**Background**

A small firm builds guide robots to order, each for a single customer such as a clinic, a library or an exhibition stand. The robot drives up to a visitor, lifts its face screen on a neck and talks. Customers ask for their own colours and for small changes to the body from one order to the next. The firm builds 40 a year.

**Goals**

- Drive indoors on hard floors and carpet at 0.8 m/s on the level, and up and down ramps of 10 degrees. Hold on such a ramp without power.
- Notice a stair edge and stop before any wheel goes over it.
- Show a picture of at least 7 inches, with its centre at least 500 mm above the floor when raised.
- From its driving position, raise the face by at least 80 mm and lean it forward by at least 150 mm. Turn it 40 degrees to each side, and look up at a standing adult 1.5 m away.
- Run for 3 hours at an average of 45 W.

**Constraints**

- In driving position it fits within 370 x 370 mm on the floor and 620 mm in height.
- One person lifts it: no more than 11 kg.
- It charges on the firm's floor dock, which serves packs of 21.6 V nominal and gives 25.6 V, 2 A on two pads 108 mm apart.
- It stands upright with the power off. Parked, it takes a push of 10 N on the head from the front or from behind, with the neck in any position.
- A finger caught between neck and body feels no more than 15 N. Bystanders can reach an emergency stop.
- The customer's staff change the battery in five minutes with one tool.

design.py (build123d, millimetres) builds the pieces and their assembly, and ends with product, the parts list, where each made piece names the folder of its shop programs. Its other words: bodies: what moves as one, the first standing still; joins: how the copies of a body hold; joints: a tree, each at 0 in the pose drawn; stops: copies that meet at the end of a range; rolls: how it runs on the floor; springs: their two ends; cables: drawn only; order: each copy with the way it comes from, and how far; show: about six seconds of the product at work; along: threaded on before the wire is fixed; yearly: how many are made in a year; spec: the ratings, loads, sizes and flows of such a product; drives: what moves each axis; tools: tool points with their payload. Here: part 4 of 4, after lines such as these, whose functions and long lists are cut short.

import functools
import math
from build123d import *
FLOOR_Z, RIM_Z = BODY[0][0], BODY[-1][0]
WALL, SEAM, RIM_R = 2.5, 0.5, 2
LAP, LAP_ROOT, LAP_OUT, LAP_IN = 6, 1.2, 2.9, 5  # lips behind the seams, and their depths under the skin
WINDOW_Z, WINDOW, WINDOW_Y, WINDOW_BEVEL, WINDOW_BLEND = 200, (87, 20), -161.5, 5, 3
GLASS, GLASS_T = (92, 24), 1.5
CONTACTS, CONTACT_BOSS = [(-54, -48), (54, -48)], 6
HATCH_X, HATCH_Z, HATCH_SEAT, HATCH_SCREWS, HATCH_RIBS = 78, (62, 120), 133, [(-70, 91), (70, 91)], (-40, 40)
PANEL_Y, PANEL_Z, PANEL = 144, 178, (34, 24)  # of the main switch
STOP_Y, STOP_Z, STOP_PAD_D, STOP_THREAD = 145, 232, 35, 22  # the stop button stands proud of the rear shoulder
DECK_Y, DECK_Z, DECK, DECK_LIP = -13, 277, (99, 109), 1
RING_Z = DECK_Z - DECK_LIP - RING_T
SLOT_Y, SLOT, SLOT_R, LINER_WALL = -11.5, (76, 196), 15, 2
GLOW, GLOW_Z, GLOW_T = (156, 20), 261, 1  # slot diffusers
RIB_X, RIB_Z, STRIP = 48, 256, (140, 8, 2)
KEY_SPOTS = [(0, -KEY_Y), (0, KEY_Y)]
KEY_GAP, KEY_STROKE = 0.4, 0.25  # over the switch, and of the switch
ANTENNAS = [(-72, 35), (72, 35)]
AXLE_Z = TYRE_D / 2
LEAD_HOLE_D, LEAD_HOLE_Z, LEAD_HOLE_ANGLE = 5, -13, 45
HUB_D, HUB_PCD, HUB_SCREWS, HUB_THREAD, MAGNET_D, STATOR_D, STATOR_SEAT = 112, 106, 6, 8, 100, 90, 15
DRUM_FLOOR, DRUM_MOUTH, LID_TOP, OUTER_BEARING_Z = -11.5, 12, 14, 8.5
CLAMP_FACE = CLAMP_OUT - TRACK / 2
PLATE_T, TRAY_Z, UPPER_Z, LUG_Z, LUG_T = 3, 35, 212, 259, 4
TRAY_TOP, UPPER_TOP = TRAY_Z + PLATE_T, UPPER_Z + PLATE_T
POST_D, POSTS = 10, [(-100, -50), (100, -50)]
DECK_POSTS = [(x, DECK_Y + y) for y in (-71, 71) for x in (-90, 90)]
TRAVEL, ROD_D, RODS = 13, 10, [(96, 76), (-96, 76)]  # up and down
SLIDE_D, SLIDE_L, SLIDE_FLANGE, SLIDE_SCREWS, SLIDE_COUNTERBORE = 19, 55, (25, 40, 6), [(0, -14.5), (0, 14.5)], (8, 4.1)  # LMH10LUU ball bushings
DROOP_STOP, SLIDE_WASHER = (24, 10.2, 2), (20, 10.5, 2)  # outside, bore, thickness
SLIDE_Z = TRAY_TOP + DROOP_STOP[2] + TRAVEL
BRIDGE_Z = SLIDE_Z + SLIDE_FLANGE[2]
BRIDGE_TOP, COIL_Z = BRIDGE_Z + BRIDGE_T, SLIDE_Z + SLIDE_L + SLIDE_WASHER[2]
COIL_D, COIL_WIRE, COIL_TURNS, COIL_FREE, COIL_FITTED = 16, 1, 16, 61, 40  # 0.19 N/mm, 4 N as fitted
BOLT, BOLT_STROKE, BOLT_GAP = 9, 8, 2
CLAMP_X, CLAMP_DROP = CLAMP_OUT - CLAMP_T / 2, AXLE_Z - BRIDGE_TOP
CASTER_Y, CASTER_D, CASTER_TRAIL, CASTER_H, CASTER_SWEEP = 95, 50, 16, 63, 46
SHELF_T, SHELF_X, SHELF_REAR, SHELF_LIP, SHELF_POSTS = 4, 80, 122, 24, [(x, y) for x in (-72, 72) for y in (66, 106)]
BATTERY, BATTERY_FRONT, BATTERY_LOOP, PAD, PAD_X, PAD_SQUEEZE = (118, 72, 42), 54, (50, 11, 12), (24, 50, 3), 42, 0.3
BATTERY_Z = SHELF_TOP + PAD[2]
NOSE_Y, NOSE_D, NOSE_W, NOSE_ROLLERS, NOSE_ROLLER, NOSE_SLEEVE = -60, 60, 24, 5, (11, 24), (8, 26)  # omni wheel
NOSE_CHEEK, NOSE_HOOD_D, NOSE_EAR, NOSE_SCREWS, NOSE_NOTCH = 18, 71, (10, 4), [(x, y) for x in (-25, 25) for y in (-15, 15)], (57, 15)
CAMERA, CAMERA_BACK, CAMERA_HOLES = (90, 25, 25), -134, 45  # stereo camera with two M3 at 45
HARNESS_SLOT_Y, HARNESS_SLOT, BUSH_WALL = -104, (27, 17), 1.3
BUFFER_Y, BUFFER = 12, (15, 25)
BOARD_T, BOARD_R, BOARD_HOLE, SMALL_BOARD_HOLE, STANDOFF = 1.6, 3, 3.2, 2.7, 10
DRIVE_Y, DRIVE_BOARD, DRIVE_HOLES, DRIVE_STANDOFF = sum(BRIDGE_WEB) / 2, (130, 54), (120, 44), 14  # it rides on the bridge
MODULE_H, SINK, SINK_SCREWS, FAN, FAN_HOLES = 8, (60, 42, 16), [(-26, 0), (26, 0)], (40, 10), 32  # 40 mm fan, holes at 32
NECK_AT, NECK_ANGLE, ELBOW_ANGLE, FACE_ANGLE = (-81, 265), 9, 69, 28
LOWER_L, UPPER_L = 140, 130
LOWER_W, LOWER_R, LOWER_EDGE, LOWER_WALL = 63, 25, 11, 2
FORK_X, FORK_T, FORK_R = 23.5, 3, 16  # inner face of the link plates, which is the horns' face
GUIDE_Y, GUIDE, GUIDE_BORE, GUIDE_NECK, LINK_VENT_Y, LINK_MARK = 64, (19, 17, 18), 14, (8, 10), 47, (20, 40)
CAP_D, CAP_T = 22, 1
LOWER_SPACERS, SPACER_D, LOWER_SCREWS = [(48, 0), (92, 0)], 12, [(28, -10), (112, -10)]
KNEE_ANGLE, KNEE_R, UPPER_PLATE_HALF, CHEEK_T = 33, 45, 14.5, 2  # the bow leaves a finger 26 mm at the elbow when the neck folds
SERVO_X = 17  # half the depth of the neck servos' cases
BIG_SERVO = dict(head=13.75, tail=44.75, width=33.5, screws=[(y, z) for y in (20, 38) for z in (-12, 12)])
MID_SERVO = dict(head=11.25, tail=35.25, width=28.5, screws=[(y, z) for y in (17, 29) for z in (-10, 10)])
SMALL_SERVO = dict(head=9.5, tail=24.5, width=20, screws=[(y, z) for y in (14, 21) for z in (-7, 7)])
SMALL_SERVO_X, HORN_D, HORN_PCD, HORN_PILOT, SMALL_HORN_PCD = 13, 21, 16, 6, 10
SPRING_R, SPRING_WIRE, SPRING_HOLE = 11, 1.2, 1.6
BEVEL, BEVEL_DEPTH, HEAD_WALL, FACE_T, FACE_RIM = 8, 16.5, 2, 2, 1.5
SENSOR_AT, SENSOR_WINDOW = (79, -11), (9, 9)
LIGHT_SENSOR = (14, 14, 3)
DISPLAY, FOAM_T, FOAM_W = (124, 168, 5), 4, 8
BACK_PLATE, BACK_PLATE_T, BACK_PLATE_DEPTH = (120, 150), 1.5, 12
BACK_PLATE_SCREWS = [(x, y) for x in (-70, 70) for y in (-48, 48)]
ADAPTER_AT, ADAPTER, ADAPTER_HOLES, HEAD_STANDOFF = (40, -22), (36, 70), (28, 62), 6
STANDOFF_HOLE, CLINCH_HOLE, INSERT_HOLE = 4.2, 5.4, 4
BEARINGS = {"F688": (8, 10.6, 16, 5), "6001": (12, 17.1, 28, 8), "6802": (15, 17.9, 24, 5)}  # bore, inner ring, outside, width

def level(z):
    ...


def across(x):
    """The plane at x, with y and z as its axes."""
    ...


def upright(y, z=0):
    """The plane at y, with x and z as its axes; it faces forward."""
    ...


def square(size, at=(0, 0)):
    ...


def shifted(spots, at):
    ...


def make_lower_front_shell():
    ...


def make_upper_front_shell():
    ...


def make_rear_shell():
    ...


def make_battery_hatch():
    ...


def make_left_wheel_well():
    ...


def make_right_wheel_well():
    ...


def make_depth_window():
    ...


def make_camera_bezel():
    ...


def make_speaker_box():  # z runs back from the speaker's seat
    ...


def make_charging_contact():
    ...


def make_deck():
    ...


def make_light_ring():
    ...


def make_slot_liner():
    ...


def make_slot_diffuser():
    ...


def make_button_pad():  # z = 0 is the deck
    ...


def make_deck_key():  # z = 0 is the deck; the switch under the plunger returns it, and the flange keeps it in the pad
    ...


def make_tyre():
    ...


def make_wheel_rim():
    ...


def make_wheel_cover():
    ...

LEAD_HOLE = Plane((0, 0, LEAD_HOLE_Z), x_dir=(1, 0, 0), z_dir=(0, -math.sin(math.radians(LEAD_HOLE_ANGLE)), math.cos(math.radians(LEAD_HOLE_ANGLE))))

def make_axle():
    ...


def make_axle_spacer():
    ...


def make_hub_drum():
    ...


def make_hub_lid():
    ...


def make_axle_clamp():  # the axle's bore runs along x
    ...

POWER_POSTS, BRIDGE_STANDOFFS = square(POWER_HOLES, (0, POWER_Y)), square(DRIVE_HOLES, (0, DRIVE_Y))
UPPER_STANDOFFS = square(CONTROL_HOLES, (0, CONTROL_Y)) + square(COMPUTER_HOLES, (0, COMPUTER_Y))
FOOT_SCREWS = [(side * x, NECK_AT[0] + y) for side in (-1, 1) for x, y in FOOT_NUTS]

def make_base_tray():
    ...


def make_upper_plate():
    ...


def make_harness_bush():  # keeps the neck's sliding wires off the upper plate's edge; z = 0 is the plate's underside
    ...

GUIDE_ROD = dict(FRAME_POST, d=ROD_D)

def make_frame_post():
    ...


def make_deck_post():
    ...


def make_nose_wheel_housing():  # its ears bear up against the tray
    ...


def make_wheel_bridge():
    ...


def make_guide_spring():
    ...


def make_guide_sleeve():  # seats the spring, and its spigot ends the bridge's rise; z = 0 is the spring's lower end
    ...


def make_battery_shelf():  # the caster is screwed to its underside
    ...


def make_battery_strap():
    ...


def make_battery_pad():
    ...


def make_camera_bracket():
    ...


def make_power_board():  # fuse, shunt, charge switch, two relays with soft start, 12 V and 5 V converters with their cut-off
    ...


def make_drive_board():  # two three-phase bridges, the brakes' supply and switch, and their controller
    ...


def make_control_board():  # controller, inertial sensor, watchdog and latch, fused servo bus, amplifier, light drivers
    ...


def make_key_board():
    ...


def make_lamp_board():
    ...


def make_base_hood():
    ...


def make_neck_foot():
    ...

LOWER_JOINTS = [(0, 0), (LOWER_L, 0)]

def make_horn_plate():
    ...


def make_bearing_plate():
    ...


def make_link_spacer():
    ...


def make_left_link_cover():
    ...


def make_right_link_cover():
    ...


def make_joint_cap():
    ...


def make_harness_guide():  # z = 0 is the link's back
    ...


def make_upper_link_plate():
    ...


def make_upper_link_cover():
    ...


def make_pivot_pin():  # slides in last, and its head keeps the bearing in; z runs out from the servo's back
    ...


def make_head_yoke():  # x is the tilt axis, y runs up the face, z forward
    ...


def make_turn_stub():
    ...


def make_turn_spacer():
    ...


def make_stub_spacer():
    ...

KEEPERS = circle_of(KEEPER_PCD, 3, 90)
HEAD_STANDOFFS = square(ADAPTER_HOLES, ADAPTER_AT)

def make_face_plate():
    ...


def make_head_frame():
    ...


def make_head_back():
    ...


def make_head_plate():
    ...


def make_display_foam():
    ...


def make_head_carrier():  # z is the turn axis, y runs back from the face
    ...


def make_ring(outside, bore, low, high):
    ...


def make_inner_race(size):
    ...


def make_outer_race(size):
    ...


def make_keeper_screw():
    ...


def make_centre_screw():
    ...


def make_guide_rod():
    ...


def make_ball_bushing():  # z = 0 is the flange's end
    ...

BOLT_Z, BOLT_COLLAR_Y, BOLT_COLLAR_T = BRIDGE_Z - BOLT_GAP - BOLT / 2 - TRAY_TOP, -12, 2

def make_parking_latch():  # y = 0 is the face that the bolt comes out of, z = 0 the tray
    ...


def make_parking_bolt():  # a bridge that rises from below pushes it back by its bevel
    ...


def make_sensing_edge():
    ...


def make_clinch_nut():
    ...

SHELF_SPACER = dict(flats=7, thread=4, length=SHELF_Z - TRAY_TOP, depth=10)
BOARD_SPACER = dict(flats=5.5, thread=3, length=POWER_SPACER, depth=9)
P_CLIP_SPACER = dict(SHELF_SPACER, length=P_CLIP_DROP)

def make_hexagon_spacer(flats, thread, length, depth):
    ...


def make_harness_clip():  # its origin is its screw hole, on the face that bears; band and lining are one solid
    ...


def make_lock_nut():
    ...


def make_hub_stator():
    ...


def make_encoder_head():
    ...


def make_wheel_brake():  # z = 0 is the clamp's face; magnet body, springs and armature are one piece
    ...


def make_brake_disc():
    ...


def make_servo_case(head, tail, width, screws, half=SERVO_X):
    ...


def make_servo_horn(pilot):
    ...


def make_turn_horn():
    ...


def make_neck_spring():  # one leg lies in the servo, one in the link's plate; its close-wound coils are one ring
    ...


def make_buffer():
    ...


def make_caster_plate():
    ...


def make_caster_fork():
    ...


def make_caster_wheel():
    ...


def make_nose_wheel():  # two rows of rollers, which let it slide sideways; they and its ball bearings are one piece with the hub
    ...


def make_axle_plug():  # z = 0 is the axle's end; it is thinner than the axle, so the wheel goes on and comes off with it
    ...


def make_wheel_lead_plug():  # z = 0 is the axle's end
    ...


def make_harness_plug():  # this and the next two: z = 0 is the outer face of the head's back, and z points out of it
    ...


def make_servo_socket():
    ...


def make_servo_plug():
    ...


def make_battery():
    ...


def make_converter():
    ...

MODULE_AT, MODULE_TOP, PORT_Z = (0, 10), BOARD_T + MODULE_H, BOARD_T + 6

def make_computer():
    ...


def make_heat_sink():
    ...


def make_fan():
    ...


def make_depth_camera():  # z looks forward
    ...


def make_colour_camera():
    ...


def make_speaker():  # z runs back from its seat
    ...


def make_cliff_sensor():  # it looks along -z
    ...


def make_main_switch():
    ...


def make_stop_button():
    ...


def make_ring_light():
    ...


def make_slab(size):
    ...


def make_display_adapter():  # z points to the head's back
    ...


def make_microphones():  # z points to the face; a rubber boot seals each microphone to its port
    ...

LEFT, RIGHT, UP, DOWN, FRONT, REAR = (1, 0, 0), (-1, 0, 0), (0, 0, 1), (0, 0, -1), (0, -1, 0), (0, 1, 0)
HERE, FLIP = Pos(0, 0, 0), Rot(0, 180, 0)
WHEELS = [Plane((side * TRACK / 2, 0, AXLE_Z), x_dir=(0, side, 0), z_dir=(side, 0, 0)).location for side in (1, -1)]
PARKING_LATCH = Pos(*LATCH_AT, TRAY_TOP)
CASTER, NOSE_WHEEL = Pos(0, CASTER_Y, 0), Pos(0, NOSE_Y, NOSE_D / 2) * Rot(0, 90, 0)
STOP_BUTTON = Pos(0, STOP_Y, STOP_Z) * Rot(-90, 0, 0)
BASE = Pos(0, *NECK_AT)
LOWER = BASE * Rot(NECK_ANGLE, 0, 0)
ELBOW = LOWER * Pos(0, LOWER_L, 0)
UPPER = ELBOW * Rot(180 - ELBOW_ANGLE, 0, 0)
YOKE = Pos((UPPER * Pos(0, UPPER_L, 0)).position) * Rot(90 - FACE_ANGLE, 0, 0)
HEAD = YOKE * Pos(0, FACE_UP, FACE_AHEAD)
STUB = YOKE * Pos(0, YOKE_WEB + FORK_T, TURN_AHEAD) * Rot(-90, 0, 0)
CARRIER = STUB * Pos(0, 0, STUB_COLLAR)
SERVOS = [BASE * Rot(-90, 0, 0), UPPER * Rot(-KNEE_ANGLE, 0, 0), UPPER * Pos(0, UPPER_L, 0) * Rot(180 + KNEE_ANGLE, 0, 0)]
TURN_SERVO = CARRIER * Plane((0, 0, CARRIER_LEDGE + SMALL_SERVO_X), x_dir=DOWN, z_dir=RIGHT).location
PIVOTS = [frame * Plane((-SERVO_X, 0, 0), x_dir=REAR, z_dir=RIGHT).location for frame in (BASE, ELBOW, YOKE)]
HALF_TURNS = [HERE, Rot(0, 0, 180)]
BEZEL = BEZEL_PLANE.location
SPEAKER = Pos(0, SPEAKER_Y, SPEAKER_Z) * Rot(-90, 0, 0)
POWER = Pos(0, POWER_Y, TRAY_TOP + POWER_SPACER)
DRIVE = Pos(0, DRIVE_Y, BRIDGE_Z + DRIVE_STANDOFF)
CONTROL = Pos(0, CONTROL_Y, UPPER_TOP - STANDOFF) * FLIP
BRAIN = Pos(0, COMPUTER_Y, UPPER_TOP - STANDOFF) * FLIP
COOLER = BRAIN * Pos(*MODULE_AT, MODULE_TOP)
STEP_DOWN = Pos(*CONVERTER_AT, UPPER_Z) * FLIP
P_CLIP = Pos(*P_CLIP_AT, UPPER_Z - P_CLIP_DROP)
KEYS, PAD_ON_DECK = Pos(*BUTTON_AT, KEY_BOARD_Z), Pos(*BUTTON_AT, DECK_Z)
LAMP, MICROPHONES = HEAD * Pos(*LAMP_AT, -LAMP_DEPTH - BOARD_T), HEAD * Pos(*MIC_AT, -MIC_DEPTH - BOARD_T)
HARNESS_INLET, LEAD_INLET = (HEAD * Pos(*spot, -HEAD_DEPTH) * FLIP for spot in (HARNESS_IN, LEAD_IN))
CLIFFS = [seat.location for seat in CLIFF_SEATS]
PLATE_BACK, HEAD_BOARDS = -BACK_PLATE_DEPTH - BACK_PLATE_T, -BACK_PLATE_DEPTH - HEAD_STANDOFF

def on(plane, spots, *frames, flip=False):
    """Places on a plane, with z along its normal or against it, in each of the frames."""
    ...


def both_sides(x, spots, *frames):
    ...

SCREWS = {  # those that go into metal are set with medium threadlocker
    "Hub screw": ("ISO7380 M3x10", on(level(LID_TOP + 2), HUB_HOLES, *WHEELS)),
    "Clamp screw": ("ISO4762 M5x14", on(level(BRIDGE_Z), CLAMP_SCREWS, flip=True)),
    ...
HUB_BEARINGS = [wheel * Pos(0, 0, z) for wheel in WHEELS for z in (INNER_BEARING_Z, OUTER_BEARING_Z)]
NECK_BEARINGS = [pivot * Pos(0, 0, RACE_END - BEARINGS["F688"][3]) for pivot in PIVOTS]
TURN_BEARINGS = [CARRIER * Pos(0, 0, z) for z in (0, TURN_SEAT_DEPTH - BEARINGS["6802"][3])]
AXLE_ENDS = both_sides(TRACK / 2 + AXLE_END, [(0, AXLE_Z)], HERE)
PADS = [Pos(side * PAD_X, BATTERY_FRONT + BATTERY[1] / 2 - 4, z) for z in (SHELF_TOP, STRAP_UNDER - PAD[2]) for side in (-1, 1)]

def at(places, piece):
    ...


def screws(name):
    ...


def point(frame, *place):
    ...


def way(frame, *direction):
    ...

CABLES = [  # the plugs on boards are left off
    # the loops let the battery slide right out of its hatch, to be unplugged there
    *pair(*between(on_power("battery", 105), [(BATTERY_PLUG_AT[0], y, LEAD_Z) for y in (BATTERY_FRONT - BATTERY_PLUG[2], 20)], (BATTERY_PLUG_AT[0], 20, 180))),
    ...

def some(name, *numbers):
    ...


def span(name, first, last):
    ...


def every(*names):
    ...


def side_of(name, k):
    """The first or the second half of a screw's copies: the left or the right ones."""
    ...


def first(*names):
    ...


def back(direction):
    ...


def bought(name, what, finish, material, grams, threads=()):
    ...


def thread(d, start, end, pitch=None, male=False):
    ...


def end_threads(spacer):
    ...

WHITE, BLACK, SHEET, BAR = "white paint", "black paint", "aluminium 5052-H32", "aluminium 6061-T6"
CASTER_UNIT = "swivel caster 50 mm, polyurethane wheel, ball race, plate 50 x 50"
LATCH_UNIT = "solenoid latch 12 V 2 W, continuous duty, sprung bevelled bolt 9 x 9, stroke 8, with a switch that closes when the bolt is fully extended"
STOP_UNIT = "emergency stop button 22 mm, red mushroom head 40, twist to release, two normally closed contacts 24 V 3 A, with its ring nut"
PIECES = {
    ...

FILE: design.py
    **bought("Keeper screw", "flanged button head screw ISO 7380-2 M3 x 6", "steel", "stainless steel 304", 0.6, [thread(3, (0, 0, 0), (0, 0, -6), male=True)]),
    **bought("Neck buffer", "rubber buffer 15 x 25, M4", "black rubber", "rubber", 8, [thread(4, (0, 0, 0), (0, 0, 7))]),
    **bought("Guide rod", "linear shaft 10 g6 x 174, hardened and ground, tapped M4 at both ends", "steel", "hardened shaft steel", 105, end_threads(GUIDE_ROD)),
    **bought("Ball bushing", "long linear ball bushing with oval flange LMH10LUU, 10 x 19 x 55, sealed", "steel", "bearing steel 100Cr6", 86),
    **bought("Droop stop", "self-adhesive rubber washer 10 x 24 x 2", "black rubber", "rubber", 1),
    **bought("Parking latch", LATCH_UNIT, "zinc steel", "mild steel S235", 55), **bought("Parking bolt", LATCH_UNIT, "steel", "stainless steel 304", 11),
    **bought("Sensing edge", "miniature pressure-sensing safety edge 3.5 x 4, switches at 10 N, made up as a frame, with 8k2 end resistor", "dark grey rubber", "TPE", 7),
    **bought("Caster plate", CASTER_UNIT, "zinc steel", "mild steel S235", 60), **bought("Caster fork", CASTER_UNIT, "zinc steel", "mild steel S235", 45),
    **bought("Caster wheel", CASTER_UNIT, "dark grey rubber", "TPU", 38),
    **bought("Nose wheel", "omni wheel 60 x 24, two rows of five rubber rollers, ball bearings for an 8 axle, 15 kg", "dark grey rubber", "PA6-GF30", 62),
    **bought("Nose sleeve", "spacer sleeve 8 x 5.2 x 26", "zinc steel", "mild steel S235", 6),
    **bought("Axle plug", "keyed round push-in plug 10 mm, 12 poles 3 A, with pigtail", "black plastic", "PA6", 2),
    **bought("Wheel lead plug", "keyed round push-in coupling, 12 poles 3 A, angled, moulded on its lead", "black plastic", "PA6", 4),
    **bought("Lead sleeve", "silicone sleeve 5 x 3.6, 10 long", "black rubber", "rubber", 0.1),
    **bought("Harness plug", "keyed latching plug 14 x 24, 20 poles, shielded, with a 45 degree strain-relief boot", "black plastic", "PA6", 8),
    **bought("Servo socket", "keyed snap-in panel socket, 3 poles 8 A", "black plastic", "PA6", 1),
    **bought("Servo plug", "keyed latching plug, 3 poles 8 A, angled", "black plastic", "PA6", 1.5),
    **bought("Shelf spacer", "hexagon spacer M4 x 25, tapped at both ends", "zinc steel", "mild steel S235", 7, end_threads(SHELF_SPACER)),
    **bought("Board spacer", "hexagon spacer M3 x 35, tapped at both ends", "zinc steel", "mild steel S235", 6, end_threads(BOARD_SPACER)),
    **bought("Clip spacer", "hexagon spacer M4 x 35, tapped at both ends", "zinc steel", "mild steel S235", 10, end_threads(P_CLIP_SPACER)),
    **bought("Harness clip", "P-clip DIN 3016, 6 x 9, with rubber lining, for M4", "black rubber", "mild steel S235", 3),
    **bought("Battery", "lithium-ion battery pack 6S2P 18650, 21.6 V 7 Ah, 15 A, with protection board, thermistor, XT30 socket and pull loop", "blue plastic", "PVC", 660),
    **bought("Neck converter", "DC-DC converter 18-36 V to 12 V 10 A", "aluminium", BAR, 85),
    **bought("Computer", "embedded AI computer module on its carrier board 100 x 80, 12 V 12 W, with Wi-Fi", "green plastic", "FR4", 110,
             [thread(2.5, (x, y, MODULE_TOP), (x, y, MODULE_TOP - 6.5)) for x, y in shifted(SINK_SCREWS, MODULE_AT)]),
    **bought("Heat sink", "extruded heat sink 60 x 42 x 16", "aluminium", "aluminium 6063-T6", 50,
             [thread(3, (x, y, SINK[2]), (x, y, SINK[2] - 8)) for x, y in square((FAN_HOLES, FAN_HOLES))]),
    **bought("Fan", "fan 40 x 10, 5 V 0.6 W", "black plastic", "PBT-GF30", 14),
    **bought("Depth camera", "stereo depth camera 90 x 25 x 25, USB 5 V 2 W", "dark grey paint", BAR, 72,
             [thread(3, (x, 0, 0), (x, 0, 5)) for x in (-CAMERA_HOLES / 2, CAMERA_HOLES / 2)]),
    **bought("Colour camera", "colour camera module with M12 lens, USB 5 V 0.7 W", "#15151a plastic", "FR4", 12),
    **bought("Speaker", "loudspeaker 40 mm, 4 ohm 3 W", "black plastic", "ABS", 22),
    **bought("Cliff sensor", "time-of-flight distance sensor module 5 V, 4 degree beam, 1 m, 200 readings a second", "black plastic", "ABS", 4),
    **bought("Ring terminal", "ring terminal M3, 12 across, tinned", "tin", "copper", 0.6),
    **bought("Stop button", STOP_UNIT, "red plastic", "PA6", 32, [thread(STOP_THREAD, (0, 0, 0), (0, 0, -14), 1, True)]),
    **bought("Stop button nut", STOP_UNIT, "black plastic", "PA6", 2, [thread(STOP_THREAD, (0, 0, 0), (0, 0, 5), 1)]),
    **bought("Ring LED strip", "flexible LED strip 5 V 2 W, red, bends in its plane", "white plastic", "PET", 8),
    **bought("Slot LED strip", "LED strip 5 V 0.7 W, violet, 140 x 8", "white plastic", "PET", 3),
    **bought("Antenna", "self-adhesive Wi-Fi antenna 40 x 14", "black plastic", "PET", 1),
    **bought("Display", "7.9 inch LCD display panel 168 x 124, picture 160 x 120, 5 V 2.5 W", "#1c1e22 plastic", "glass", 190),
    **bought("Display adapter", "display adapter board with USB hub, 5 V 0.6 W", "green plastic", "FR4", 16),
    **bought("Microphone array", "four-microphone array module, USB 5 V 0.3 W", "green plastic", "FR4", 9),
    **bought("Light sensor", "ambient light and proximity sensor module 5 V", "black plastic", "FR4", 1),
    "Guide washer": {"bought": f"ISO7089 M{ROD_D}"}, "Nose axle nut": {"bought": "ISO7040 M5"},
    "Main switch": {"bought": "SWITCH rocker", "finish": "black plastic"},
    "Insert": {"bought": "INSERT M3x4"}, "Clinch nut": {"bought": "CLINCH M4"},
    "Standoff": {"bought": f"STANDOFF M3x{STANDOFF}"}, "Head standoff": {"bought": f"STANDOFF M3x{HEAD_STANDOFF}"},
    "Bridge standoff": {"bought": f"STANDOFF M3x{DRIVE_STANDOFF}"},
    **{f"{name} bearing {race}": {"bought": f"BEARING {size}"} for name, size in (("Hub", 6001), ("Turn", 6802)) for race in ("inner", "outer")},
    **{name: {"bought": spec} for name, (spec, _) in SCREWS.items()},
}


def wheel_body(k):
    return ([f"{name}-{k}" for name in ("Tyre", "Wheel rim", "Wheel cover", "Hub drum", "Hub lid", "Hub magnet ring", "Encoder ring", "Brake disc")]
            + some("Hub bearing outer", 2 * k - 1, 2 * k) + side_of("Hub screw", k))


BODIES = {
    "frame": first("Base tray"),
    "nose wheel": first("Nose wheel"), "front key": ["Deck key-1"], "rear key": ["Deck key-2"],
    "left wheel": wheel_body(1),
    "right wheel": wheel_body(2),
    "drive unit": first("Wheel bridge", "Drive board") + span("Bridge standoff", 1, 4) + span("Tray board screw", 5, 8) + span("Hub bearing inner", 1, 4)
    + [copy for name in ("Axle clamp", "Axle", "Axle spacer", "Axle plug", "Wheel lead plug", "Lead sleeve", "Hub stator", "Encoder head", "Wheel brake",
                         "Ball bushing", "Guide washer", "Guide spring") for copy in some(name, 1, 2)]
    + every("Clamp screw", "Pinch screw", "Axle set screw", "Brake screw", "Bushing screw"),
    "parking bolt": first("Parking bolt"),
    "caster fork": first("Caster fork"),
    "caster wheel": first("Caster wheel"),
    "lower link": first("Horn plate", "Bearing plate", "Left link cover", "Right link cover", "Harness guide", "Base horn", "Elbow horn")
    + some("Link spacer", 1, 2) + span("Joint cap", 1, 4) + some("Neck bearing outer", 1, 2) + span("Horn screw", 1, 8) + every("Spacer screw", "Lower cover screw"),
    "upper link": first("Elbow servo", "Tilt servo") + some("Upper link plate", 1, 2) + some("Upper link cover", 1, 2)
    + some("Pivot pin", 2, 3) + some("Pivot screw", 2, 3) + some("Neck bearing inner", 2, 3) + every("Link servo screw", "Upper cover screw"),
    "yoke": first("Head yoke", "Tilt horn", "Horn centre screw", "Turn stub", "Stub spacer", "Turn horn") + some("Turn bearing inner", 1, 2) + ["Neck bearing outer-3"]
    + span("Horn screw", 9, 12) + every("Stub screw"),
    "head": first("Head carrier", "Turn servo", "Turn spacer", "Head frame", "Head back", "Face plate", "Display", "Display foam", "Head plate",
                  "Display adapter", "Microphone array", "Lamp board", "Light sensor", "Harness plug", "Servo socket", "Servo plug")
    + some("Turn bearing outer", 1, 2) + span("Keeper screw", 1, 3) + span("Head standoff", 1, 4) + span("Insert", 3, 6)
    + every("Turn servo screw", "Carrier screw", "Head plate screw", "Head board screw", "Lamp screw", "Microphone screw", "Head screw"),
}


def joined(how, base, copies):
    return [[copy, base, how] for copy in copies]

JOINS = [
    *(join for k in (1, 2) for join in (
        [f"Tyre-{k}", f"Wheel rim-{k}", "glue"], [f"Wheel cover-{k}", f"Wheel rim-{k}", "snap"], [f"Axle-{k}", f"Axle clamp-{k}", "clamp"],
        [f"Hub stator-{k}", f"Axle-{k}", "press"], [f"Encoder head-{k}", f"Hub stator-{k}", "glue"],
        *joined("glue", f"Hub drum-{k}", [f"Hub magnet ring-{k}", f"Encoder ring-{k}"]),
        [f"Axle plug-{k}", f"Axle-{k}", "glue"], [f"Lead sleeve-{k}", f"Axle-{k}", "press"], [f"Wheel lead plug-{k}", f"Axle plug-{k}", "press"],
        [f"Hub bearing inner-{2 * k - 1}", f"Axle-{k}", "press"],  # a push fit, j6, as the load stands still on it
        [f"Hub bearing outer-{2 * k - 1}", f"Hub drum-{k}", "press"], [f"Hub bearing outer-{2 * k}", f"Hub lid-{k}", "press"])),
    *joined("press", "Wheel bridge-1", span("Bridge standoff", 1, 4)), *joined("press", "Upper plate-1", span("Standoff", 1, 8)),
    *joined("press", "Head plate-1", span("Head standoff", 1, 4)),
    *joined("press", "Rear shell-1", some("Insert", 1, 2)), *joined("press", "Head frame-1", span("Insert", 3, 6)),  # melted in
    ["Main switch-1", "Rear shell-1", "press"], ["Servo socket-1", "Head back-1", "press"],  # they snap in by their own spring tabs
    ["Harness plug-1", "Display adapter-1", "press"], ["Servo plug-1", "Servo socket-1", "press"],  # and these latch
    *joined("press", "Neck foot-2", some("Clinch nut", 1, 2)), *joined("press", "Neck foot-1", some("Clinch nut", 3, 4)),
    *joined("glue", "Base tray-1", some("Droop stop", 1, 2)), *joined("glue", "Battery shelf-1", some("Battery pad", 1, 2)), *joined("glue", "Battery strap-1", some("Battery pad", 3, 4)),
    ["Depth window-1", "Lower front shell-1", "glue"], ["Ring LED strip-1", "Light ring-1", "glue"],
    *joined("glue", "Slot liner-1", some("Slot diffuser", 1, 2) + first("Sensing edge")), *joined("glue", "Deck-1", some("Slot LED strip", 1, 2) + some("Antenna", 1, 2)),
    *joined("glue", "Left link cover-1", some("Joint cap", 1, 2)), *joined("glue", "Right link cover-1", some("Joint cap", 3, 4)),
    *joined("press", "Bearing plate-1", some("Neck bearing outer", 1, 2)), ["Neck bearing outer-3", "Head yoke-1", "press"],
    *joined("press", "Head carrier-1", some("Turn bearing outer", 1, 2)),
    ["Harness bush-1", "Upper plate-1", "glue"], *joined("glue", "Head frame-1", first("Face plate", "Light sensor")), ["Display foam-1", "Head plate-1", "glue"],
]


def put(copies, source=None, travel=30):
    copies = [copies] if isinstance(copies, str) else copies
    return {"put": copies, **({"from": list(source), "travel": travel} if source else {})}


def group(name, *steps):
    return {"group": name, "steps": list(steps)}


def from_both_sides(name):
    return [put(side_of(name, 1), LEFT, 15), put(side_of(name, 2), RIGHT, 15)]


def bearing(name, k):
    return [f"{name} bearing inner-{k}", f"{name} bearing outer-{k}"]


def wheel_steps(k, out):
    """The bench work for one side: the plug's pigtail is led through the axle and soldered to the stator; each bearing is pressed by its outer race.

    The brake goes on there too, released and in plain view, so that its disc finds the drum's flats and is gripped on centre."""
    return [
        group(f"stator {k}", put(f"Axle-{k}"), put(f"Axle plug-{k}", back(out), 10), put(f"Lead sleeve-{k}", way(WHEELS[k - 1], *LEAD_HOLE.z_dir), 14),
              put(f"Hub stator-{k}", out), put(f"Encoder head-{k}", back(out), 55)),
        group(f"lid {k}", put(f"Hub lid-{k}"), put(bearing("Hub", 2 * k), back(out), 12)),
        group(f"tyre and rim {k}", put(f"Wheel rim-{k}"), put(f"Tyre-{k}", back(out), 35)),
        group(f"wheel {k}", put(f"Hub drum-{k}"), put(bearing("Hub", 2 * k - 1), out, 35), put(f"Encoder ring-{k}", out), put(f"Hub magnet ring-{k}", out),
              put(f"@stator {k}", out, 75), put(f"@lid {k}", out, 12), put(f"@tyre and rim {k}", out, 40),
              put(side_of("Hub screw", k), out, 15), put(f"Axle spacer-{k}", back(out), 45), put([f"Wheel brake-{k}", f"Brake disc-{k}"], back(out), 50)),
        group(f"well {k}", put(f"{'Left' if k == 1 else 'Right'} wheel well-1"), *cliff_steps(k))]


def cliff_steps(k):
    behind = way(CLIFFS[k - 1], *UP)
    return [put(f"Cliff sensor-{k}", behind, 15), put(some("Cliff screw", 2 * k - 1, 2 * k), behind, 15)]


FACE_OUT, FACE_TOP, LENS_BACK = way(HEAD, 0, 0, 1), way(HEAD, 0, 1, 0), way(BEZEL, 0, 0, -1)
FACE_BACK, FACE_BOTTOM = back(FACE_OUT), back(FACE_TOP)
ORDER = [
    *wheel_steps(1, LEFT), *wheel_steps(2, RIGHT),
    group("left foot", put("Neck foot-1"), put(some("Clinch nut", 3, 4), UP, 40)),
    group("right foot", put("Neck foot-2"), put(some("Clinch nut", 1, 2), UP, 40)),
    group("upper link", put("Upper link plate-2"), put(first("Elbow servo", "Elbow horn"), LEFT, 15), put(first("Tilt servo", "Tilt horn"), LEFT, 15),
          put("Upper link plate-1", LEFT, 15), *from_both_sides("Link servo screw"), put("Upper link cover-1", LEFT), put("Upper link cover-2", RIGHT),
          *from_both_sides("Upper cover screw")),
    # The neck's bearings are pressed in on the bench, down to their flanges, with the sheet backed up.
    group("bearing plate", put("Bearing plate-1"), put(bearing("Neck", 1), RIGHT, 10), put(bearing("Neck", 2), RIGHT, 10)),
    group("yoke", put("Head yoke-1"), put(bearing("Neck", 3), RIGHT, 10)),
    group("neck", put(first("Base servo", "Base horn")), put("@left foot", LEFT, 15), put("@right foot", RIGHT, 15), *from_both_sides("Base servo screw"),
          put("Neck spring-1", RIGHT, 25), put("Base hood-1", LEFT, 40), put("Base hood-2", RIGHT, 40), *from_both_sides("Hood screw"),
          put("Horn plate-1", LEFT, 15), put(span("Horn screw", 1, 4), LEFT, 15), put("@upper link", RIGHT, 60), put(span("Horn screw", 5, 8), LEFT, 15),
          put(some("Link spacer", 1, 2), RIGHT, 60), put(side_of("Spacer screw", 1), LEFT, 15), put("@bearing plate", RIGHT, 15), put(side_of("Spacer screw", 2), RIGHT, 15),
          put(some("Pivot pin", 1, 2), RIGHT, 20), put(some("Pivot screw", 1, 2), RIGHT, 25), put("Right link cover-1", RIGHT, 40), put("Harness guide-1", LEFT, 45),
          put("Left link cover-1", LEFT, 40), *from_both_sides("Lower cover screw"), put(some("Joint cap", 1, 2), LEFT, 10), put(some("Joint cap", 3, 4), RIGHT, 10)),
    group("depth camera", put("Camera bracket-1"), put("Depth camera-1", FRONT, 10), put(every("Camera screw"), REAR)),
    group("computer", put("Computer-1"), put("Heat sink-1", DOWN, 15), put(every("Sink screw"), DOWN), put("Fan-1", DOWN, 10), put(every("Fan screw"), DOWN, 20)),
    group("upper deck", put("Upper plate-1"), put("Harness bush-1", DOWN, 10), put(span("Standoff", 1, 8), UP, 15), put("Neck buffer-1", UP, 10), put(every("Buffer screw"), DOWN, 15),
          put("Clip spacer-1", DOWN, 10), put("Clip screw-1", UP, 15),
          put("@neck", UP), put(every("Foot screw"), DOWN, 15), put(span("Deck post", 1, 4), UP, 10), put(every("Deck post screw"), DOWN, 15),
          put("Control board-1", DOWN, 10), put("@computer", DOWN, 10), put(every("Upper board screw"), DOWN, 40), put("Neck converter-1", DOWN, 10),
          put(every("Converter screw"), DOWN), put("@depth camera", DOWN, 20), put(every("Bracket screw"), DOWN), put("Harness clip-1", DOWN, 10), put("Clip screw-2", DOWN, 15)),
    group("shelf", put("Battery shelf-1"), put(some("Battery pad", 1, 2), UP, 20)),
    group("bridge", put("Wheel bridge-1"), put(span("Bridge standoff", 1, 4), DOWN, 20), put(some("Axle clamp", 1, 2), UP, 10), put(every("Clamp screw"), DOWN, 20),
          put(some("Ball bushing", 1, 2), DOWN, 55), put(every("Bushing screw"), DOWN, 20)),
    group("nose wheel", put("Nose wheel-1"), put("Nose sleeve-1", LEFT)),
    group("nose gear", put("Nose wheel housing-1"), put("@nose wheel", DOWN, 40), put("Nose axle screw-1", LEFT, 60), put("Nose axle nut-1", RIGHT, 15)),
    group("strap", put("Battery strap-1"), put(some("Battery pad", 3, 4), DOWN, 55)),
    group("rear", put("Rear shell-1"), put(some("Insert", 1, 2), REAR, 25), put("Main switch-1", REAR), put("Stop button-1", REAR, 45), put("Stop button nut-1", FRONT, 40),
          *cliff_steps(3), *cliff_steps(4)),
    group("nose", put("Lower front shell-1"), put("Depth window-1", REAR, 20), put("Speaker-1", REAR, 20), put("Speaker box-1", REAR, 20), put(every("Speaker screw"), REAR),
          *cliff_steps(5), put(some("Charging contact", 1, 2), DOWN, 10),
          put(some("Ring terminal", 1, 2), UP, 10), put(every("Contact screw"), UP, 10)),
    group("brow", put("Upper front shell-1"), put("Camera bezel-1", LENS_BACK), put("Colour camera-1", LENS_BACK), put(every("Bezel screw"), LENS_BACK, 20)),
    group("ring", put("Light ring-1"), put("Ring LED strip-1", DOWN, 10)),
    group("deck", put("Deck-1"), put(some("Deck key", 1, 2), UP, 10), put("Button pad-1", UP, 15), put("Key board-1", DOWN, 15), put(every("Key screw"), DOWN, 20), put(some("Antenna", 1, 2), DOWN, 20),
          put("Slot LED strip-1", RIGHT, 20), put("Slot LED strip-2", LEFT, 20)),
    group("liner", put("Slot liner-1"), put("Slot diffuser-1", LEFT, 10), put("Slot diffuser-2", RIGHT, 10), put("Sensing edge-1", UP, 10)),
    group("head plate", put("Head plate-1"), put(span("Head standoff", 1, 4), FACE_OUT, 10), put("Head carrier-1", FACE_BACK, 10), put(every("Carrier screw"), FACE_OUT, 10),
          put(bearing("Turn", 2), FACE_BOTTOM, 20), put(first("Turn spacer", "Stub spacer"), FACE_BOTTOM, 15), put(bearing("Turn", 1), FACE_BOTTOM, 15),
          put(span("Keeper screw", 1, 3), FACE_BOTTOM, 15), put("Turn stub-1", FACE_BOTTOM, 20),
          put(first("Turn servo", "Turn horn"), FACE_TOP, 40), put(every("Turn servo screw"), FACE_TOP, 40),
          put("Display adapter-1", FACE_BACK, 15), put(every("Head board screw"), FACE_BACK, 15), put("Display foam-1", FACE_OUT, 10)),
    group("head back", put("Head back-1"), put("Servo socket-1", FACE_BACK, 15)),
    group("head", put("Head frame-1"), put(span("Insert", 3, 6), FACE_BACK, 15), put("Face plate-1", FACE_OUT, 10), put("Display-1", FACE_BACK, 20),
          put(first("Lamp board", "Microphone array", "Light sensor"), FACE_BACK, 15), put(every("Lamp screw", "Microphone screw"), FACE_BACK, 20),
          put("@head plate", FACE_BACK, 15), put(every("Head plate screw"), FACE_BACK, 20), put("@head back", FACE_BACK, 70), put(every("Head screw"), FACE_BACK, 25),
          put("@yoke", FACE_BOTTOM, 10), put(every("Stub screw"), FACE_BOTTOM, 30)),
    put("Base tray-1"), put("@nose gear", DOWN, 40), put(every("Nose housing screw"), DOWN, 35),
    put("@well 1", LEFT, 35), put("@well 2", RIGHT, 35), put(every("Well screw"), UP, 15),
    # The rods' screws are tightened last, at both ends, with the bridge run to that end: so the rods stand parallel.
    put(some("Guide rod", 1, 2), UP, 10), put(some("Tray screw", 1, 2), DOWN, 15), put(some("Droop stop", 1, 2), UP, 180), put("@bridge", UP, 170),
    put("@wheel 1", LEFT, 70), put("@wheel 2", RIGHT, 70), put(side_of("Brake screw", 1), RIGHT), put(side_of("Brake screw", 2), LEFT),
    put(every("Pinch screw", "Axle set screw"), UP), {"put": first("Parking latch", "Parking bolt"), "path": [[0, -BOLT_STROKE, 0], [0, 0, 60]]}, put(every("Latch screw"), UP),
    put(span("Board spacer", 1, 4), UP, 10), put(every("Board spacer screw"), DOWN, 15), put("Drive board-1", UP, 70), put("Power board-1", UP, 45), put(every("Tray board screw"), UP, 15),
    put("Wheel lead plug-1", RIGHT, 15), put("Wheel lead plug-2", LEFT, 15),
    put(some("Guide washer", 1, 2), UP, 110), put(some("Guide spring", 1, 2), UP, 110), put(some("Guide sleeve", 1, 2), UP, 95),
    put(some("Frame post", 1, 2) + span("Shelf spacer", 1, 4), UP, 10), put(span("Tray screw", 3, 8), DOWN, 15),
    put("@shelf", UP, 20), put("@strap", UP), put(every("Strap screw"), UP, 20), put("@upper deck", UP, 70), put(every("Plate screw", "Well top screw"), UP, 15),
    put("@rear", REAR, 220), put(span("Floor screw", 3, 6), DOWN, 15), put("@brow", UP, 200), put(every("Lug screw"), UP, 40),
    put(first("Caster plate", "Caster fork", "Caster wheel"), DOWN, 45), put(every("Caster screw"), DOWN, 65),
    put("@ring", UP, 160), put("@deck", UP, 170), put("@liner", UP, 215), put(every("Liner screw"), UP, 100),
    put("@head", FACE_OUT, 50), put("Horn centre screw-1", LEFT, 15), put(span("Horn screw", 9, 12), LEFT, 15), put("Pivot pin-3", RIGHT, 20), put("Pivot screw-3", RIGHT, 25),
    put(first("Harness plug", "Servo plug"), FACE_BACK, 15),  # the closed head is plugged in from outside
    # The nose goes on last of the shells and comes off alone, on two screws: behind it lie the fuse, the boards with their plugs, and the axles' clamps.
    {"put": ["@nose"], "path": [[0, 0, -LAP - 1], [0, -130, 0]]}, put(some("Floor screw", 1, 2), DOWN, 15),
    put("Battery-1", REAR, 110), put("Battery hatch-1", REAR), put(every("Hatch screw"), REAR, 20), put("Wheel cover-1", LEFT), put("Wheel cover-2", RIGHT),
]


def hinge(name, carrier, moves, place, axis, limits=None, **more):
    return {"name": name, "type": "hinge", "on": carrier, "moves": moves, "at": point(place, 0, 0, 0), "axis": list(axis), **({"range": limits} if limits else {}), **more}


def slide(name, place, axis, limits, **more):
    return {"name": name, "type": "slide", "on": "frame", "moves": name, "at": point(place, 0, 0, 0), "axis": list(axis), "range": limits, **more}


def deck_key(name, spot):
    return slide(name, PAD_ON_DECK * Pos(*spot), DOWN, [0, KEY_GAP + KEY_STROKE], holds_by="hand")  # the switch's dome pushes it back


def drive(joint, fixed, moving, rated, peak, speed, brake=True):
    return {"joint": joint, "by": [fixed, moving], "rated": rated, "peak": peak, "speed": speed, "brake": brake}


if __name__ == "__main__":
    assembly = Compound(children=[
        HERE * make_lower_front_shell(),  # Lower front shell-1
        HERE * make_upper_front_shell(),  # Upper front shell-1
        HERE * make_rear_shell(),  # Rear shell-1
        HERE * make_battery_hatch(),  # Battery hatch-1
        HERE * make_left_wheel_well(),  # Left wheel well-1
        HERE * make_right_wheel_well(),  # Right wheel well-1
        upright(WINDOW_Y + GLASS_T, WINDOW_Z).location * make_depth_window(),  # Depth window-1
        BEZEL * make_camera_bezel(),  # Camera bezel-1
        BEZEL * make_colour_camera(),  # Colour camera-1
        SPEAKER * make_speaker(),  # Speaker-1
        SPEAKER * make_speaker_box(),  # Speaker box-1
        *at(on(level(FLOOR_Z), CONTACTS), make_charging_contact()),  # Charging contact
        *at(on(level(FLOOR_Z + CONTACT_BOSS), CONTACTS), make_ring(12, 3.2, 0, 0.5)),  # Ring terminal
        *at(on(upright(HATCH_SEAT), HATCH_SCREWS, flip=True) + on(level(-BACK_PLATE_DEPTH), BACK_PLATE_SCREWS, HEAD, flip=True), make_ring(INSERT_HOLE, 3, -4, 0)),  # Insert
        Pos(0, PANEL_Y, PANEL_Z) * Rot(-90, 0, 0) * make_main_switch(),  # Main switch-1
        STOP_BUTTON * make_stop_button(),  # Stop button-1
        STOP_BUTTON * Pos(0, 0, -WALL) * FLIP * make_ring(28, STOP_THREAD, 0, 5),  # Stop button nut-1
        HERE * make_deck(),  # Deck-1
        Pos(0, 0, RING_Z) * make_light_ring(),  # Light ring-1
        Pos(0, 0, RING_Z) * make_ring_light(),  # Ring LED strip-1
        HERE * make_slot_liner(),  # Slot liner-1
        HERE * make_sensing_edge(),  # Sensing edge-1
        *at(both_sides(SLOT[0] / 2 + LINER_WALL - GLOW_T, [(SLOT_Y, GLOW_Z)], HERE), make_slot_diffuser()),  # Slot diffuser
        *at(both_sides(RIB_X - STRIP[2], [(SLOT_Y, GLOW_Z)], HERE), make_slab(STRIP)),  # Slot LED strip
        *at(on(level(DECK_Z - WALL), ANTENNAS, flip=True), make_slab((14, 40, 1))),  # Antenna
        PAD_ON_DECK * make_button_pad(),  # Button pad-1
        *[PAD_ON_DECK * Pos(*spot) * make_deck_key() for spot in KEY_SPOTS],  # Deck key
        KEYS * make_key_board(),  # Key board-1
        *at(WHEELS, make_tyre()),  # Tyre
        *at(WHEELS, make_wheel_rim()),  # Wheel rim
        *at(WHEELS, make_wheel_cover()),  # Wheel cover
        *at(WHEELS, make_axle()),  # Axle
        *at(AXLE_ENDS, make_axle_plug()),  # Axle plug
        *at(AXLE_ENDS, make_wheel_lead_plug()),  # Wheel lead plug
        *at(on(LEAD_HOLE, [(0, 0)], *WHEELS), make_ring(LEAD_HOLE_D + 0.04, 3.6, 3, 13)),  # Lead sleeve
        *at(WHEELS, make_axle_spacer()),  # Axle spacer
        *at(WHEELS, make_hub_drum()),  # Hub drum
        *at(WHEELS, make_hub_lid()),  # Hub lid
        *at(WHEELS, make_hub_stator()),  # Hub stator
        *at(WHEELS, make_ring(MAGNET_D - 0.05, STATOR_D + 1, -8, 8)),  # Hub magnet ring
        *at(WHEELS, make_ring(44, 31, DRUM_FLOOR, DRUM_FLOOR + 2)),  # Encoder ring
        *at(WHEELS, make_encoder_head()),  # Encoder head
        *at(on(level(CLAMP_FACE), [(0, 0)], *WHEELS), make_wheel_brake()),  # Wheel brake
        *at(WHEELS, make_brake_disc()),  # Brake disc
        *at(HUB_BEARINGS, make_inner_race("6001")),  # Hub bearing inner
        *at(HUB_BEARINGS, make_outer_race("6001")),  # Hub bearing outer
        *at(on(level(AXLE_Z), [(CLAMP_X, 0), (-CLAMP_X, 0)]), make_axle_clamp()),  # Axle clamp
        Pos(0, 0, TRAY_Z) * make_base_tray(),  # Base tray-1
        Pos(0, 0, UPPER_Z) * make_upper_plate(),  # Upper plate-1
        Pos(0, HARNESS_SLOT_Y, UPPER_Z) * make_harness_bush(),  # Harness bush-1
        P_CLIP * make_hexagon_spacer(**P_CLIP_SPACER),  # Clip spacer-1
        P_CLIP * make_harness_clip(),  # Harness clip-1
        *at(on(level(TRAY_TOP), POSTS), make_frame_post()),  # Frame post
        *at(on(level(UPPER_TOP), DECK_POSTS), make_deck_post()),  # Deck post
        *at(on(level(TRAY_TOP), SHELF_POSTS), make_hexagon_spacer(**SHELF_SPACER)),  # Shelf spacer
        *at(on(level(TRAY_TOP), POWER_POSTS), make_hexagon_spacer(**BOARD_SPACER)),  # Board spacer
        HERE * make_battery_shelf(),  # Battery shelf-1
        HERE * make_battery_strap(),  # Battery strap-1
        *at(PADS, make_battery_pad()),  # Battery pad
        Pos(0, BATTERY_FRONT, BATTERY_Z) * make_battery(),  # Battery-1
        Pos(0, 0, BRIDGE_Z) * make_wheel_bridge(),  # Wheel bridge-1
        *at(on(level(BRIDGE_Z), BRIDGE_STANDOFFS), make_ring(STANDOFF_HOLE, 3, 0, DRIVE_STANDOFF)),  # Bridge standoff
        *at(on(level(TRAY_TOP), RODS), make_guide_rod()),  # Guide rod
        *at(on(level(TRAY_TOP), RODS), make_ring(*DROOP_STOP[:2], 0, DROOP_STOP[2])),  # Droop stop
        *at(on(level(SLIDE_Z), RODS), make_ball_bushing()),  # Ball bushing
        *at(on(level(SLIDE_Z + SLIDE_L), RODS), make_ring(*SLIDE_WASHER[:2], 0, SLIDE_WASHER[2])),  # Guide washer
        *at(on(level(COIL_Z), RODS), make_guide_spring()),  # Guide spring
        *at(on(level(COIL_Z), RODS), make_guide_sleeve()),  # Guide sleeve
        PARKING_LATCH * make_parking_latch(),  # Parking latch-1
        PARKING_LATCH * make_parking_bolt(),  # Parking bolt-1
        CASTER * make_caster_plate(),  # Caster plate-1
        CASTER * make_caster_fork(),  # Caster fork-1
        CASTER * Pos(0, CASTER_TRAIL, CASTER_D / 2) * Rot(0, 90, 0) * make_caster_wheel(),  # Caster wheel-1
        Pos(0, NOSE_Y, 0) * make_nose_wheel_housing(),  # Nose wheel housing-1
        NOSE_WHEEL * make_nose_wheel(),  # Nose wheel-1
        NOSE_WHEEL * make_ring(NOSE_SLEEVE[0], 5.2, -NOSE_SLEEVE[1] / 2, NOSE_SLEEVE[1] / 2),  # Nose sleeve-1
        NOSE_WHEEL * Pos(0, 0, -NOSE_CHEEK) * FLIP * Rot(0, 0, 30) * make_lock_nut(),  # Nose axle nut-1
        *at(CLIFFS, make_cliff_sensor()),  # Cliff sensor
        *at(on(level(UPPER_TOP), UPPER_STANDOFFS, flip=True), make_ring(STANDOFF_HOLE, 3, 0, STANDOFF)),  # Standoff
        POWER * make_power_board(),  # Power board-1
        DRIVE * make_drive_board(),  # Drive board-1
        CONTROL * make_control_board(),  # Control board-1
        STEP_DOWN * make_converter(),  # Neck converter-1
        BRAIN * make_computer(),  # Computer-1
        COOLER * make_heat_sink(),  # Heat sink-1
        COOLER * Pos(0, 0, SINK[2]) * make_fan(),  # Fan-1
        HERE * make_camera_bracket(),  # Camera bracket-1
        upright(CAMERA_BACK, WINDOW_Z).location * make_depth_camera(),  # Depth camera-1
        Pos(0, BUFFER_Y, UPPER_TOP) * make_buffer(),  # Neck buffer-1
        *at([BASE * turn for turn in HALF_TURNS], make_neck_foot()),  # Neck foot
        *at(on(level(UPPER_TOP + CHEEK_T), FOOT_SCREWS), make_clinch_nut()),  # Clinch nut
        *at([BASE * turn for turn in HALF_TURNS], make_base_hood()),  # Base hood
        SERVOS[0] * make_servo_case(**BIG_SERVO),  # Base servo-1
        LOWER * make_servo_horn(True),  # Base horn-1
        SERVOS[1] * make_servo_case(**MID_SERVO),  # Elbow servo-1
        ELBOW * make_servo_horn(True),  # Elbow horn-1
        SERVOS[2] * make_servo_case(**MID_SERVO),  # Tilt servo-1
        YOKE * make_servo_horn(False),  # Tilt horn-1
        TURN_SERVO * make_servo_case(**SMALL_SERVO, half=SMALL_SERVO_X),  # Turn servo-1
        TURN_SERVO * make_turn_horn(),  # Turn horn-1
        *at(PIVOTS, make_pivot_pin()),  # Pivot pin
        *at(NECK_BEARINGS, make_inner_race("F688")),  # Neck bearing inner
        *at(NECK_BEARINGS, make_outer_race("F688")),  # Neck bearing outer
        PIVOTS[0] * make_neck_spring(),  # Neck spring-1
        YOKE * across(FORK_X + FORK_T).location * make_centre_screw(),  # Horn centre screw-1
        LOWER * across(FORK_X).location * make_horn_plate(),  # Horn plate-1
        LOWER * across(-FORK_X - FORK_T).location * make_bearing_plate(),  # Bearing plate-1
        *at(on(across(-FORK_X), LOWER_SPACERS, LOWER), make_link_spacer()),  # Link spacer
        LOWER * make_left_link_cover(),  # Left link cover-1
        LOWER * make_right_link_cover(),  # Right link cover-1
        *at(both_sides(LOWER_W / 2 - CAP_T, LOWER_JOINTS, LOWER), make_joint_cap()),  # Joint cap
        LOWER * Pos(0, GUIDE_Y, LOWER_R) * make_harness_guide(),  # Harness guide-1
        *at([UPPER * across(x).location for x in (SERVO_X, -SERVO_X - CHEEK_T)], make_upper_link_plate()),  # Upper link plate
        *at([UPPER, UPPER * Pos(0, UPPER_L, 0) * HALF_TURNS[1]], make_upper_link_cover()),  # Upper link cover
        YOKE * make_head_yoke(),  # Head yoke-1
        STUB * make_turn_stub(),  # Turn stub-1
        *at(TURN_BEARINGS, make_inner_race("6802")),  # Turn bearing inner
        *at(TURN_BEARINGS, make_outer_race("6802")),  # Turn bearing outer
        CARRIER * Pos(0, 0, BEARINGS["6802"][3]) * make_turn_spacer(),  # Turn spacer-1
        CARRIER * Pos(0, 0, BEARINGS["6802"][3]) * make_stub_spacer(),  # Stub spacer-1
        *at(on(Plane.XY, KEEPERS, CARRIER, flip=True), make_keeper_screw()),  # Keeper screw
        CARRIER * make_head_carrier(),  # Head carrier-1
        HEAD * make_head_frame(),  # Head frame-1
        HEAD * make_head_back(),  # Head back-1
        HARNESS_INLET * make_harness_plug(),  # Harness plug-1
        LEAD_INLET * make_servo_socket(),  # Servo socket-1
        LEAD_INLET * make_servo_plug(),  # Servo plug-1

        HEAD * Pos(0, 0, -FACE_T) * make_face_plate(),  # Face plate-1
        HEAD * Pos(0, 0, -FACE_T - HEAD_WALL - DISPLAY[2]) * make_slab(DISPLAY),  # Display-1
        HEAD * Pos(0, 0, -BACK_PLATE_DEPTH) * make_display_foam(),  # Display foam-1
        HEAD * Pos(0, 0, PLATE_BACK) * make_head_plate(),  # Head plate-1
        *at(on(level(-BACK_PLATE_DEPTH), HEAD_STANDOFFS, HEAD, flip=True), make_ring(STANDOFF_HOLE, 3, 0, HEAD_STANDOFF)),  # Head standoff
        HEAD * Pos(*ADAPTER_AT, HEAD_BOARDS) * FLIP * make_display_adapter(),  # Display adapter-1
        MICROPHONES * make_microphones(),  # Microphone array-1
        HEAD * Pos(*SENSOR_AT, -FACE_T - HEAD_WALL) * FLIP * make_slab(LIGHT_SENSOR),  # Light sensor-1
        LAMP * make_lamp_board(),  # Lamp board-1
        *screws("Hub screw"),  # Hub screw
        *screws("Clamp screw"),  # Clamp screw
        *screws("Pinch screw"),  # Pinch screw
        *screws("Axle set screw"),  # Axle set screw
        *screws("Brake screw"),  # Brake screw
        *screws("Bushing screw"),  # Bushing screw
        *screws("Latch screw"),  # Latch screw
        *screws("Well screw"),  # Well screw
        *screws("Well top screw"),  # Well top screw
        *screws("Tray screw"),  # Tray screw
        *screws("Plate screw"),  # Plate screw
        *screws("Strap screw"),  # Strap screw
        *screws("Caster screw"),  # Caster screw
        *screws("Nose housing screw"),  # Nose housing screw
        *screws("Nose axle screw"),  # Nose axle screw
        *screws("Cliff screw"),  # Cliff screw
        *screws("Board spacer screw"),  # Board spacer screw
        *screws("Tray board screw"),  # Tray board screw
        *screws("Upper board screw"),  # Upper board screw
        *screws("Converter screw"),  # Converter screw
        *screws("Sink screw"),  # Sink screw
        *screws("Fan screw"),  # Fan screw
        *screws("Bracket screw"),  # Bracket screw
        *screws("Camera screw"),  # Camera screw
        *screws("Buffer screw"),  # Buffer screw
        *screws("Clip screw"),  # Clip screw
        *screws("Foot screw"),  # Foot screw
        *screws("Deck post screw"),  # Deck post screw
        *screws("Lug screw"),  # Lug screw
        *screws("Floor screw"),  # Floor screw
        *screws("Hatch screw"),  # Hatch screw
        *screws("Contact screw"),  # Contact screw
        *screws("Speaker screw"),  # Speaker screw
        *screws("Bezel screw"),  # Bezel screw
        *screws("Key screw"),  # Key screw
        *screws("Liner screw"),  # Liner screw
        *screws("Base servo screw"),  # Base servo screw
        *screws("Hood screw"),  # Hood screw
        *screws("Link servo screw"),  # Link servo screw
        *screws("Upper cover screw"),  # Upper cover screw
        *screws("Horn screw"),  # Horn screw
        *screws("Pivot screw"),  # Pivot screw
        *screws("Spacer screw"),  # Spacer screw
        *screws("Lower cover screw"),  # Lower cover screw
        *screws("Stub screw"),  # Stub screw
        *screws("Turn servo screw"),  # Turn servo screw
        *screws("Carrier screw"),  # Carrier screw
        *screws("Head plate screw"),  # Head plate screw
        *screws("Head board screw"),  # Head board screw
        *screws("Lamp screw"),  # Lamp screw
        *screws("Microphone screw"),  # Microphone screw
        *screws("Head screw"),  # Head screw
    ])

product = {
    "name": "Wheeled companion robot with a folding neck and an octagonal face screen",
    "yearly": 40,
    "pieces": PIECES,
    "bodies": BODIES,
    "joins": JOINS,
    "joints": [
        slide("parking bolt", PARKING_LATCH * Pos(0, 0, BOLT_Z), FRONT, [0, BOLT_STROKE]),
        slide("drive unit", Pos(0, RODS[0][1], SLIDE_Z + SLIDE_L / 2), UP, [-TRAVEL, TRAVEL], after={"parking bolt": BOLT_STROKE}),
        hinge("left wheel", "drive unit", "left wheel", WHEELS[0], LEFT),
        hinge("right wheel", "drive unit", "right wheel", WHEELS[1], LEFT),
        hinge("caster swivel", "frame", "caster fork", CASTER * Pos(0, 0, 55), UP),
        hinge("caster wheel", "caster fork", "caster wheel", CASTER * Pos(0, CASTER_TRAIL, CASTER_D / 2), LEFT),
        hinge("nose wheel", "frame", "nose wheel", NOSE_WHEEL, LEFT),
        hinge("neck base", "frame", "lower link", BASE, LEFT, [-NECK_ANGLE, 90 - NECK_ANGLE]),  # from lying in the slot to upright
        # 111 degrees, from straight to the driving position's 69 between the links, which leaves a finger 26 mm; the controller first lifts neck and face clear of the deck
        hinge("elbow", "lower link", "upper link", ELBOW, LEFT, [ELBOW_ANGLE - 180, 0], after={"neck base": 20, "head tilt": -45}),
        hinge("head tilt", "upper link", "yoke", YOKE, LEFT, [FACE_ANGLE - 90, FACE_ANGLE + 30]),  # from 90 up to 30 down
        hinge("head turn", "yoke", "head", STUB, FACE_TOP, [-45, 45]),
        deck_key("front key", KEY_SPOTS[0]), deck_key("rear key", KEY_SPOTS[1]),
    ],
    "stops": [{"joint": name, "at": at, "between": [f"Deck key-{k}", stop]}
              for k, name in ((1, "front key"), (2, "rear key")) for at, stop in ((0, "Button pad-1"), (KEY_GAP + KEY_STROKE, "Key board-1"))]
    + [{"joint": "drive unit", "at": -TRAVEL, "between": first("Ball bushing", "Droop stop")}, {"joint": "drive unit", "at": TRAVEL, "between": first("Guide washer", "Guide sleeve")}]
    + [{"joint": "parking bolt", "at": at, "between": first("Parking bolt", "Parking latch")} for at in (0, BOLT_STROKE)],
    # The neck's servos are rated for moving, at a third of stall or less; at rest their brakes hold them, with no current. The controller limits them to these peaks,
    # and as the neck closes into the slot to 1 N m more than its weight. A finger on the sensing edge, 10 N, stops it and backs it off.
    # Stopped or switched off, the neck can be lifted by its elbow with some 35 N: the base servo's brake slips.
    "drives": [
        drive("left wheel", "Hub stator-1", "Hub magnet ring-1", 1.5, 4, 470), drive("right wheel", "Hub stator-2", "Hub magnet ring-2", 1.5, 4, 470),
        drive("neck base", "Base servo-1", "Base horn-1", 3.4, 8, 45), drive("elbow", "Elbow servo-1", "Elbow horn-1", 1.8, 4, 60),
        drive("head tilt", "Tilt servo-1", "Tilt horn-1", 0.6, 1.5, 90), drive("head turn", "Turn servo-1", "Turn horn-1", 0.4, 1, 120, brake=False),
        drive("parking bolt", "Parking latch-1", "Parking bolt-1", 1.5, 3, 100, brake=False),
    ],
    "tools": [{"on": "Face plate-1", "at": point(HEAD, 0, 0, 0), "payload_kg": 0}],  # the head is the neck's only load
    # Nose wheel and caster hold the body level, and the tyres press with 43 to 53 N wherever the bridge stands. On the level with the neck folded it drives at 0.8 m/s
    # and brakes at 2.5 m/s2: 130 mm, or 220 on a slippery floor, of the 256 by which the middle cliff sensor leads the nose wheel. It never drives with the neck raised. Astern,
    # it keeps to 0.3 m/s and 0.9 m/s2. On slopes, up to 10 degrees, the neck stays folded, and it keeps to 0.3 m/s and 0.5 m/s2: 90 mm. A 20 mm sill pitches it 7 degrees.
    "rolls": {"along": list(FRONT), "wheels": [["left wheel", "Tyre-1"], ["right wheel", "Tyre-2"], ["caster wheel", "Caster wheel-1"], ["nose wheel", "Nose wheel-1"]]},
    # The neck's spring gives 0.16 N m at most: it takes up the base servo's backlash, and is no counterbalance.
    "springs": [{"copy": "Neck spring-1", "from": ["frame", point(PIVOTS[0], SPRING_R, 0, -4)], "to": ["lower link", point(LOWER, -FORK_X - FORK_T, SPRING_R, 0)]},
                *({"copy": f"Guide spring-{k}", "from": ["frame", [*rod, COIL_Z + COIL_FITTED]], "to": ["drive unit", [*rod, COIL_Z]]} for k, rod in enumerate(RODS, 1))],
    # Rails   21.6 V 15 A: battery, fuse and two-way shunt on the power board. The dock, a charger of its own, gives 25.6 V 2 A through a fuse, a diode
    #         and a switch, which the controller closes when it senses the dock and the pack's thermistor is between 0 and 45 C.
    #         21.6 V 6 A wheels and 21.6 V 7.4 A neck: each behind a relay of its own and a transistor that starts it softly. One contact of the
    #         stop button opens the relays' coils, the other the transistors' gates; a latch keeps them off after a stop or a lapse of the watchdog.
    #         21.6 V 4 A through the main switch: the converters for 12 V 3 A computer and relay coils, and for 5 V 3 A logic and lights, which stop under 18.5 V.
    #         The dock feeds the 5 V converter too, so it charges a pack that has cut off, and with the main switch off.
    #         12 V 10 A servos: converter on the neck's rail.   12 V 2 A wheel brakes and parking latch: converter on the drive board.
    # Hub motors, 2.5 A peak each, with Hall sensors and encoders: one bridge each on the drive board; 11 cores through each hollow axle to its plug.
    # Wheel brakes, 0.42 A each, with their release switches: drive board, 4 cores each. They close when the latch drops or the rail fails, and hold on 10 degrees.
    # Parking latch, 0.17 A: drive board, 4 cores, two on the brakes' switch and two from the bolt's own. The neck rises only while that one reports the bolt in.
    # Neck servos with their encoders and brakes: control board, 3 cores; a 5 A fuse for the base servo, and one of 6.3 A for the other three. The brakes close with the bus dead.
    # Stop button: power board, 4 cores.   Four side cliff sensors: drive board, 3 cores each.   Fan, cameras, antennas: computer, their own leads; it finds the dock by camera.
    # Keys, sensing edge, middle cliff sensor, speaker, ring and slot lights: control board, one plug each; its inertial sensor is on the board.
    # Plugs on drive and control board, JST: ZE between the two and to the speaker, GH to keys and sensing edge, SH for the programmer, PH on the other small leads.
    # Display, microphones, light sensor and lamps: display adapter, fed by three wires in the spiral wrap from the computer, which are laid in and clipped with the upper plate on the bench.
    "cables": CABLES,
    "order": ORDER,
    "show": [
        {"move": {"parking bolt": BOLT_STROKE}, "seconds": 0.2},
        {"move": {"roll": 300}, "seconds": 1.2},
        {"move": {"parking bolt": 0}, "seconds": 0.2},
        {"light": True, "move": {"neck base": 50, "elbow": -75, "head tilt": 15}, "seconds": 1.4},
        {"move": {"head turn": 35}, "seconds": 0.5},
        {"move": {"head turn": -35}, "seconds": 0.8},
        {"move": {"head turn": 0, "head tilt": 50}, "seconds": 0.6},
        {"move": {"neck base": 0, "elbow": 0, "head tilt": 0}, "seconds": 1.4},
    ],
    "spec": {"grams": 9000, "volts": 21.6, "watts": 45, "run_hours": 3},
}
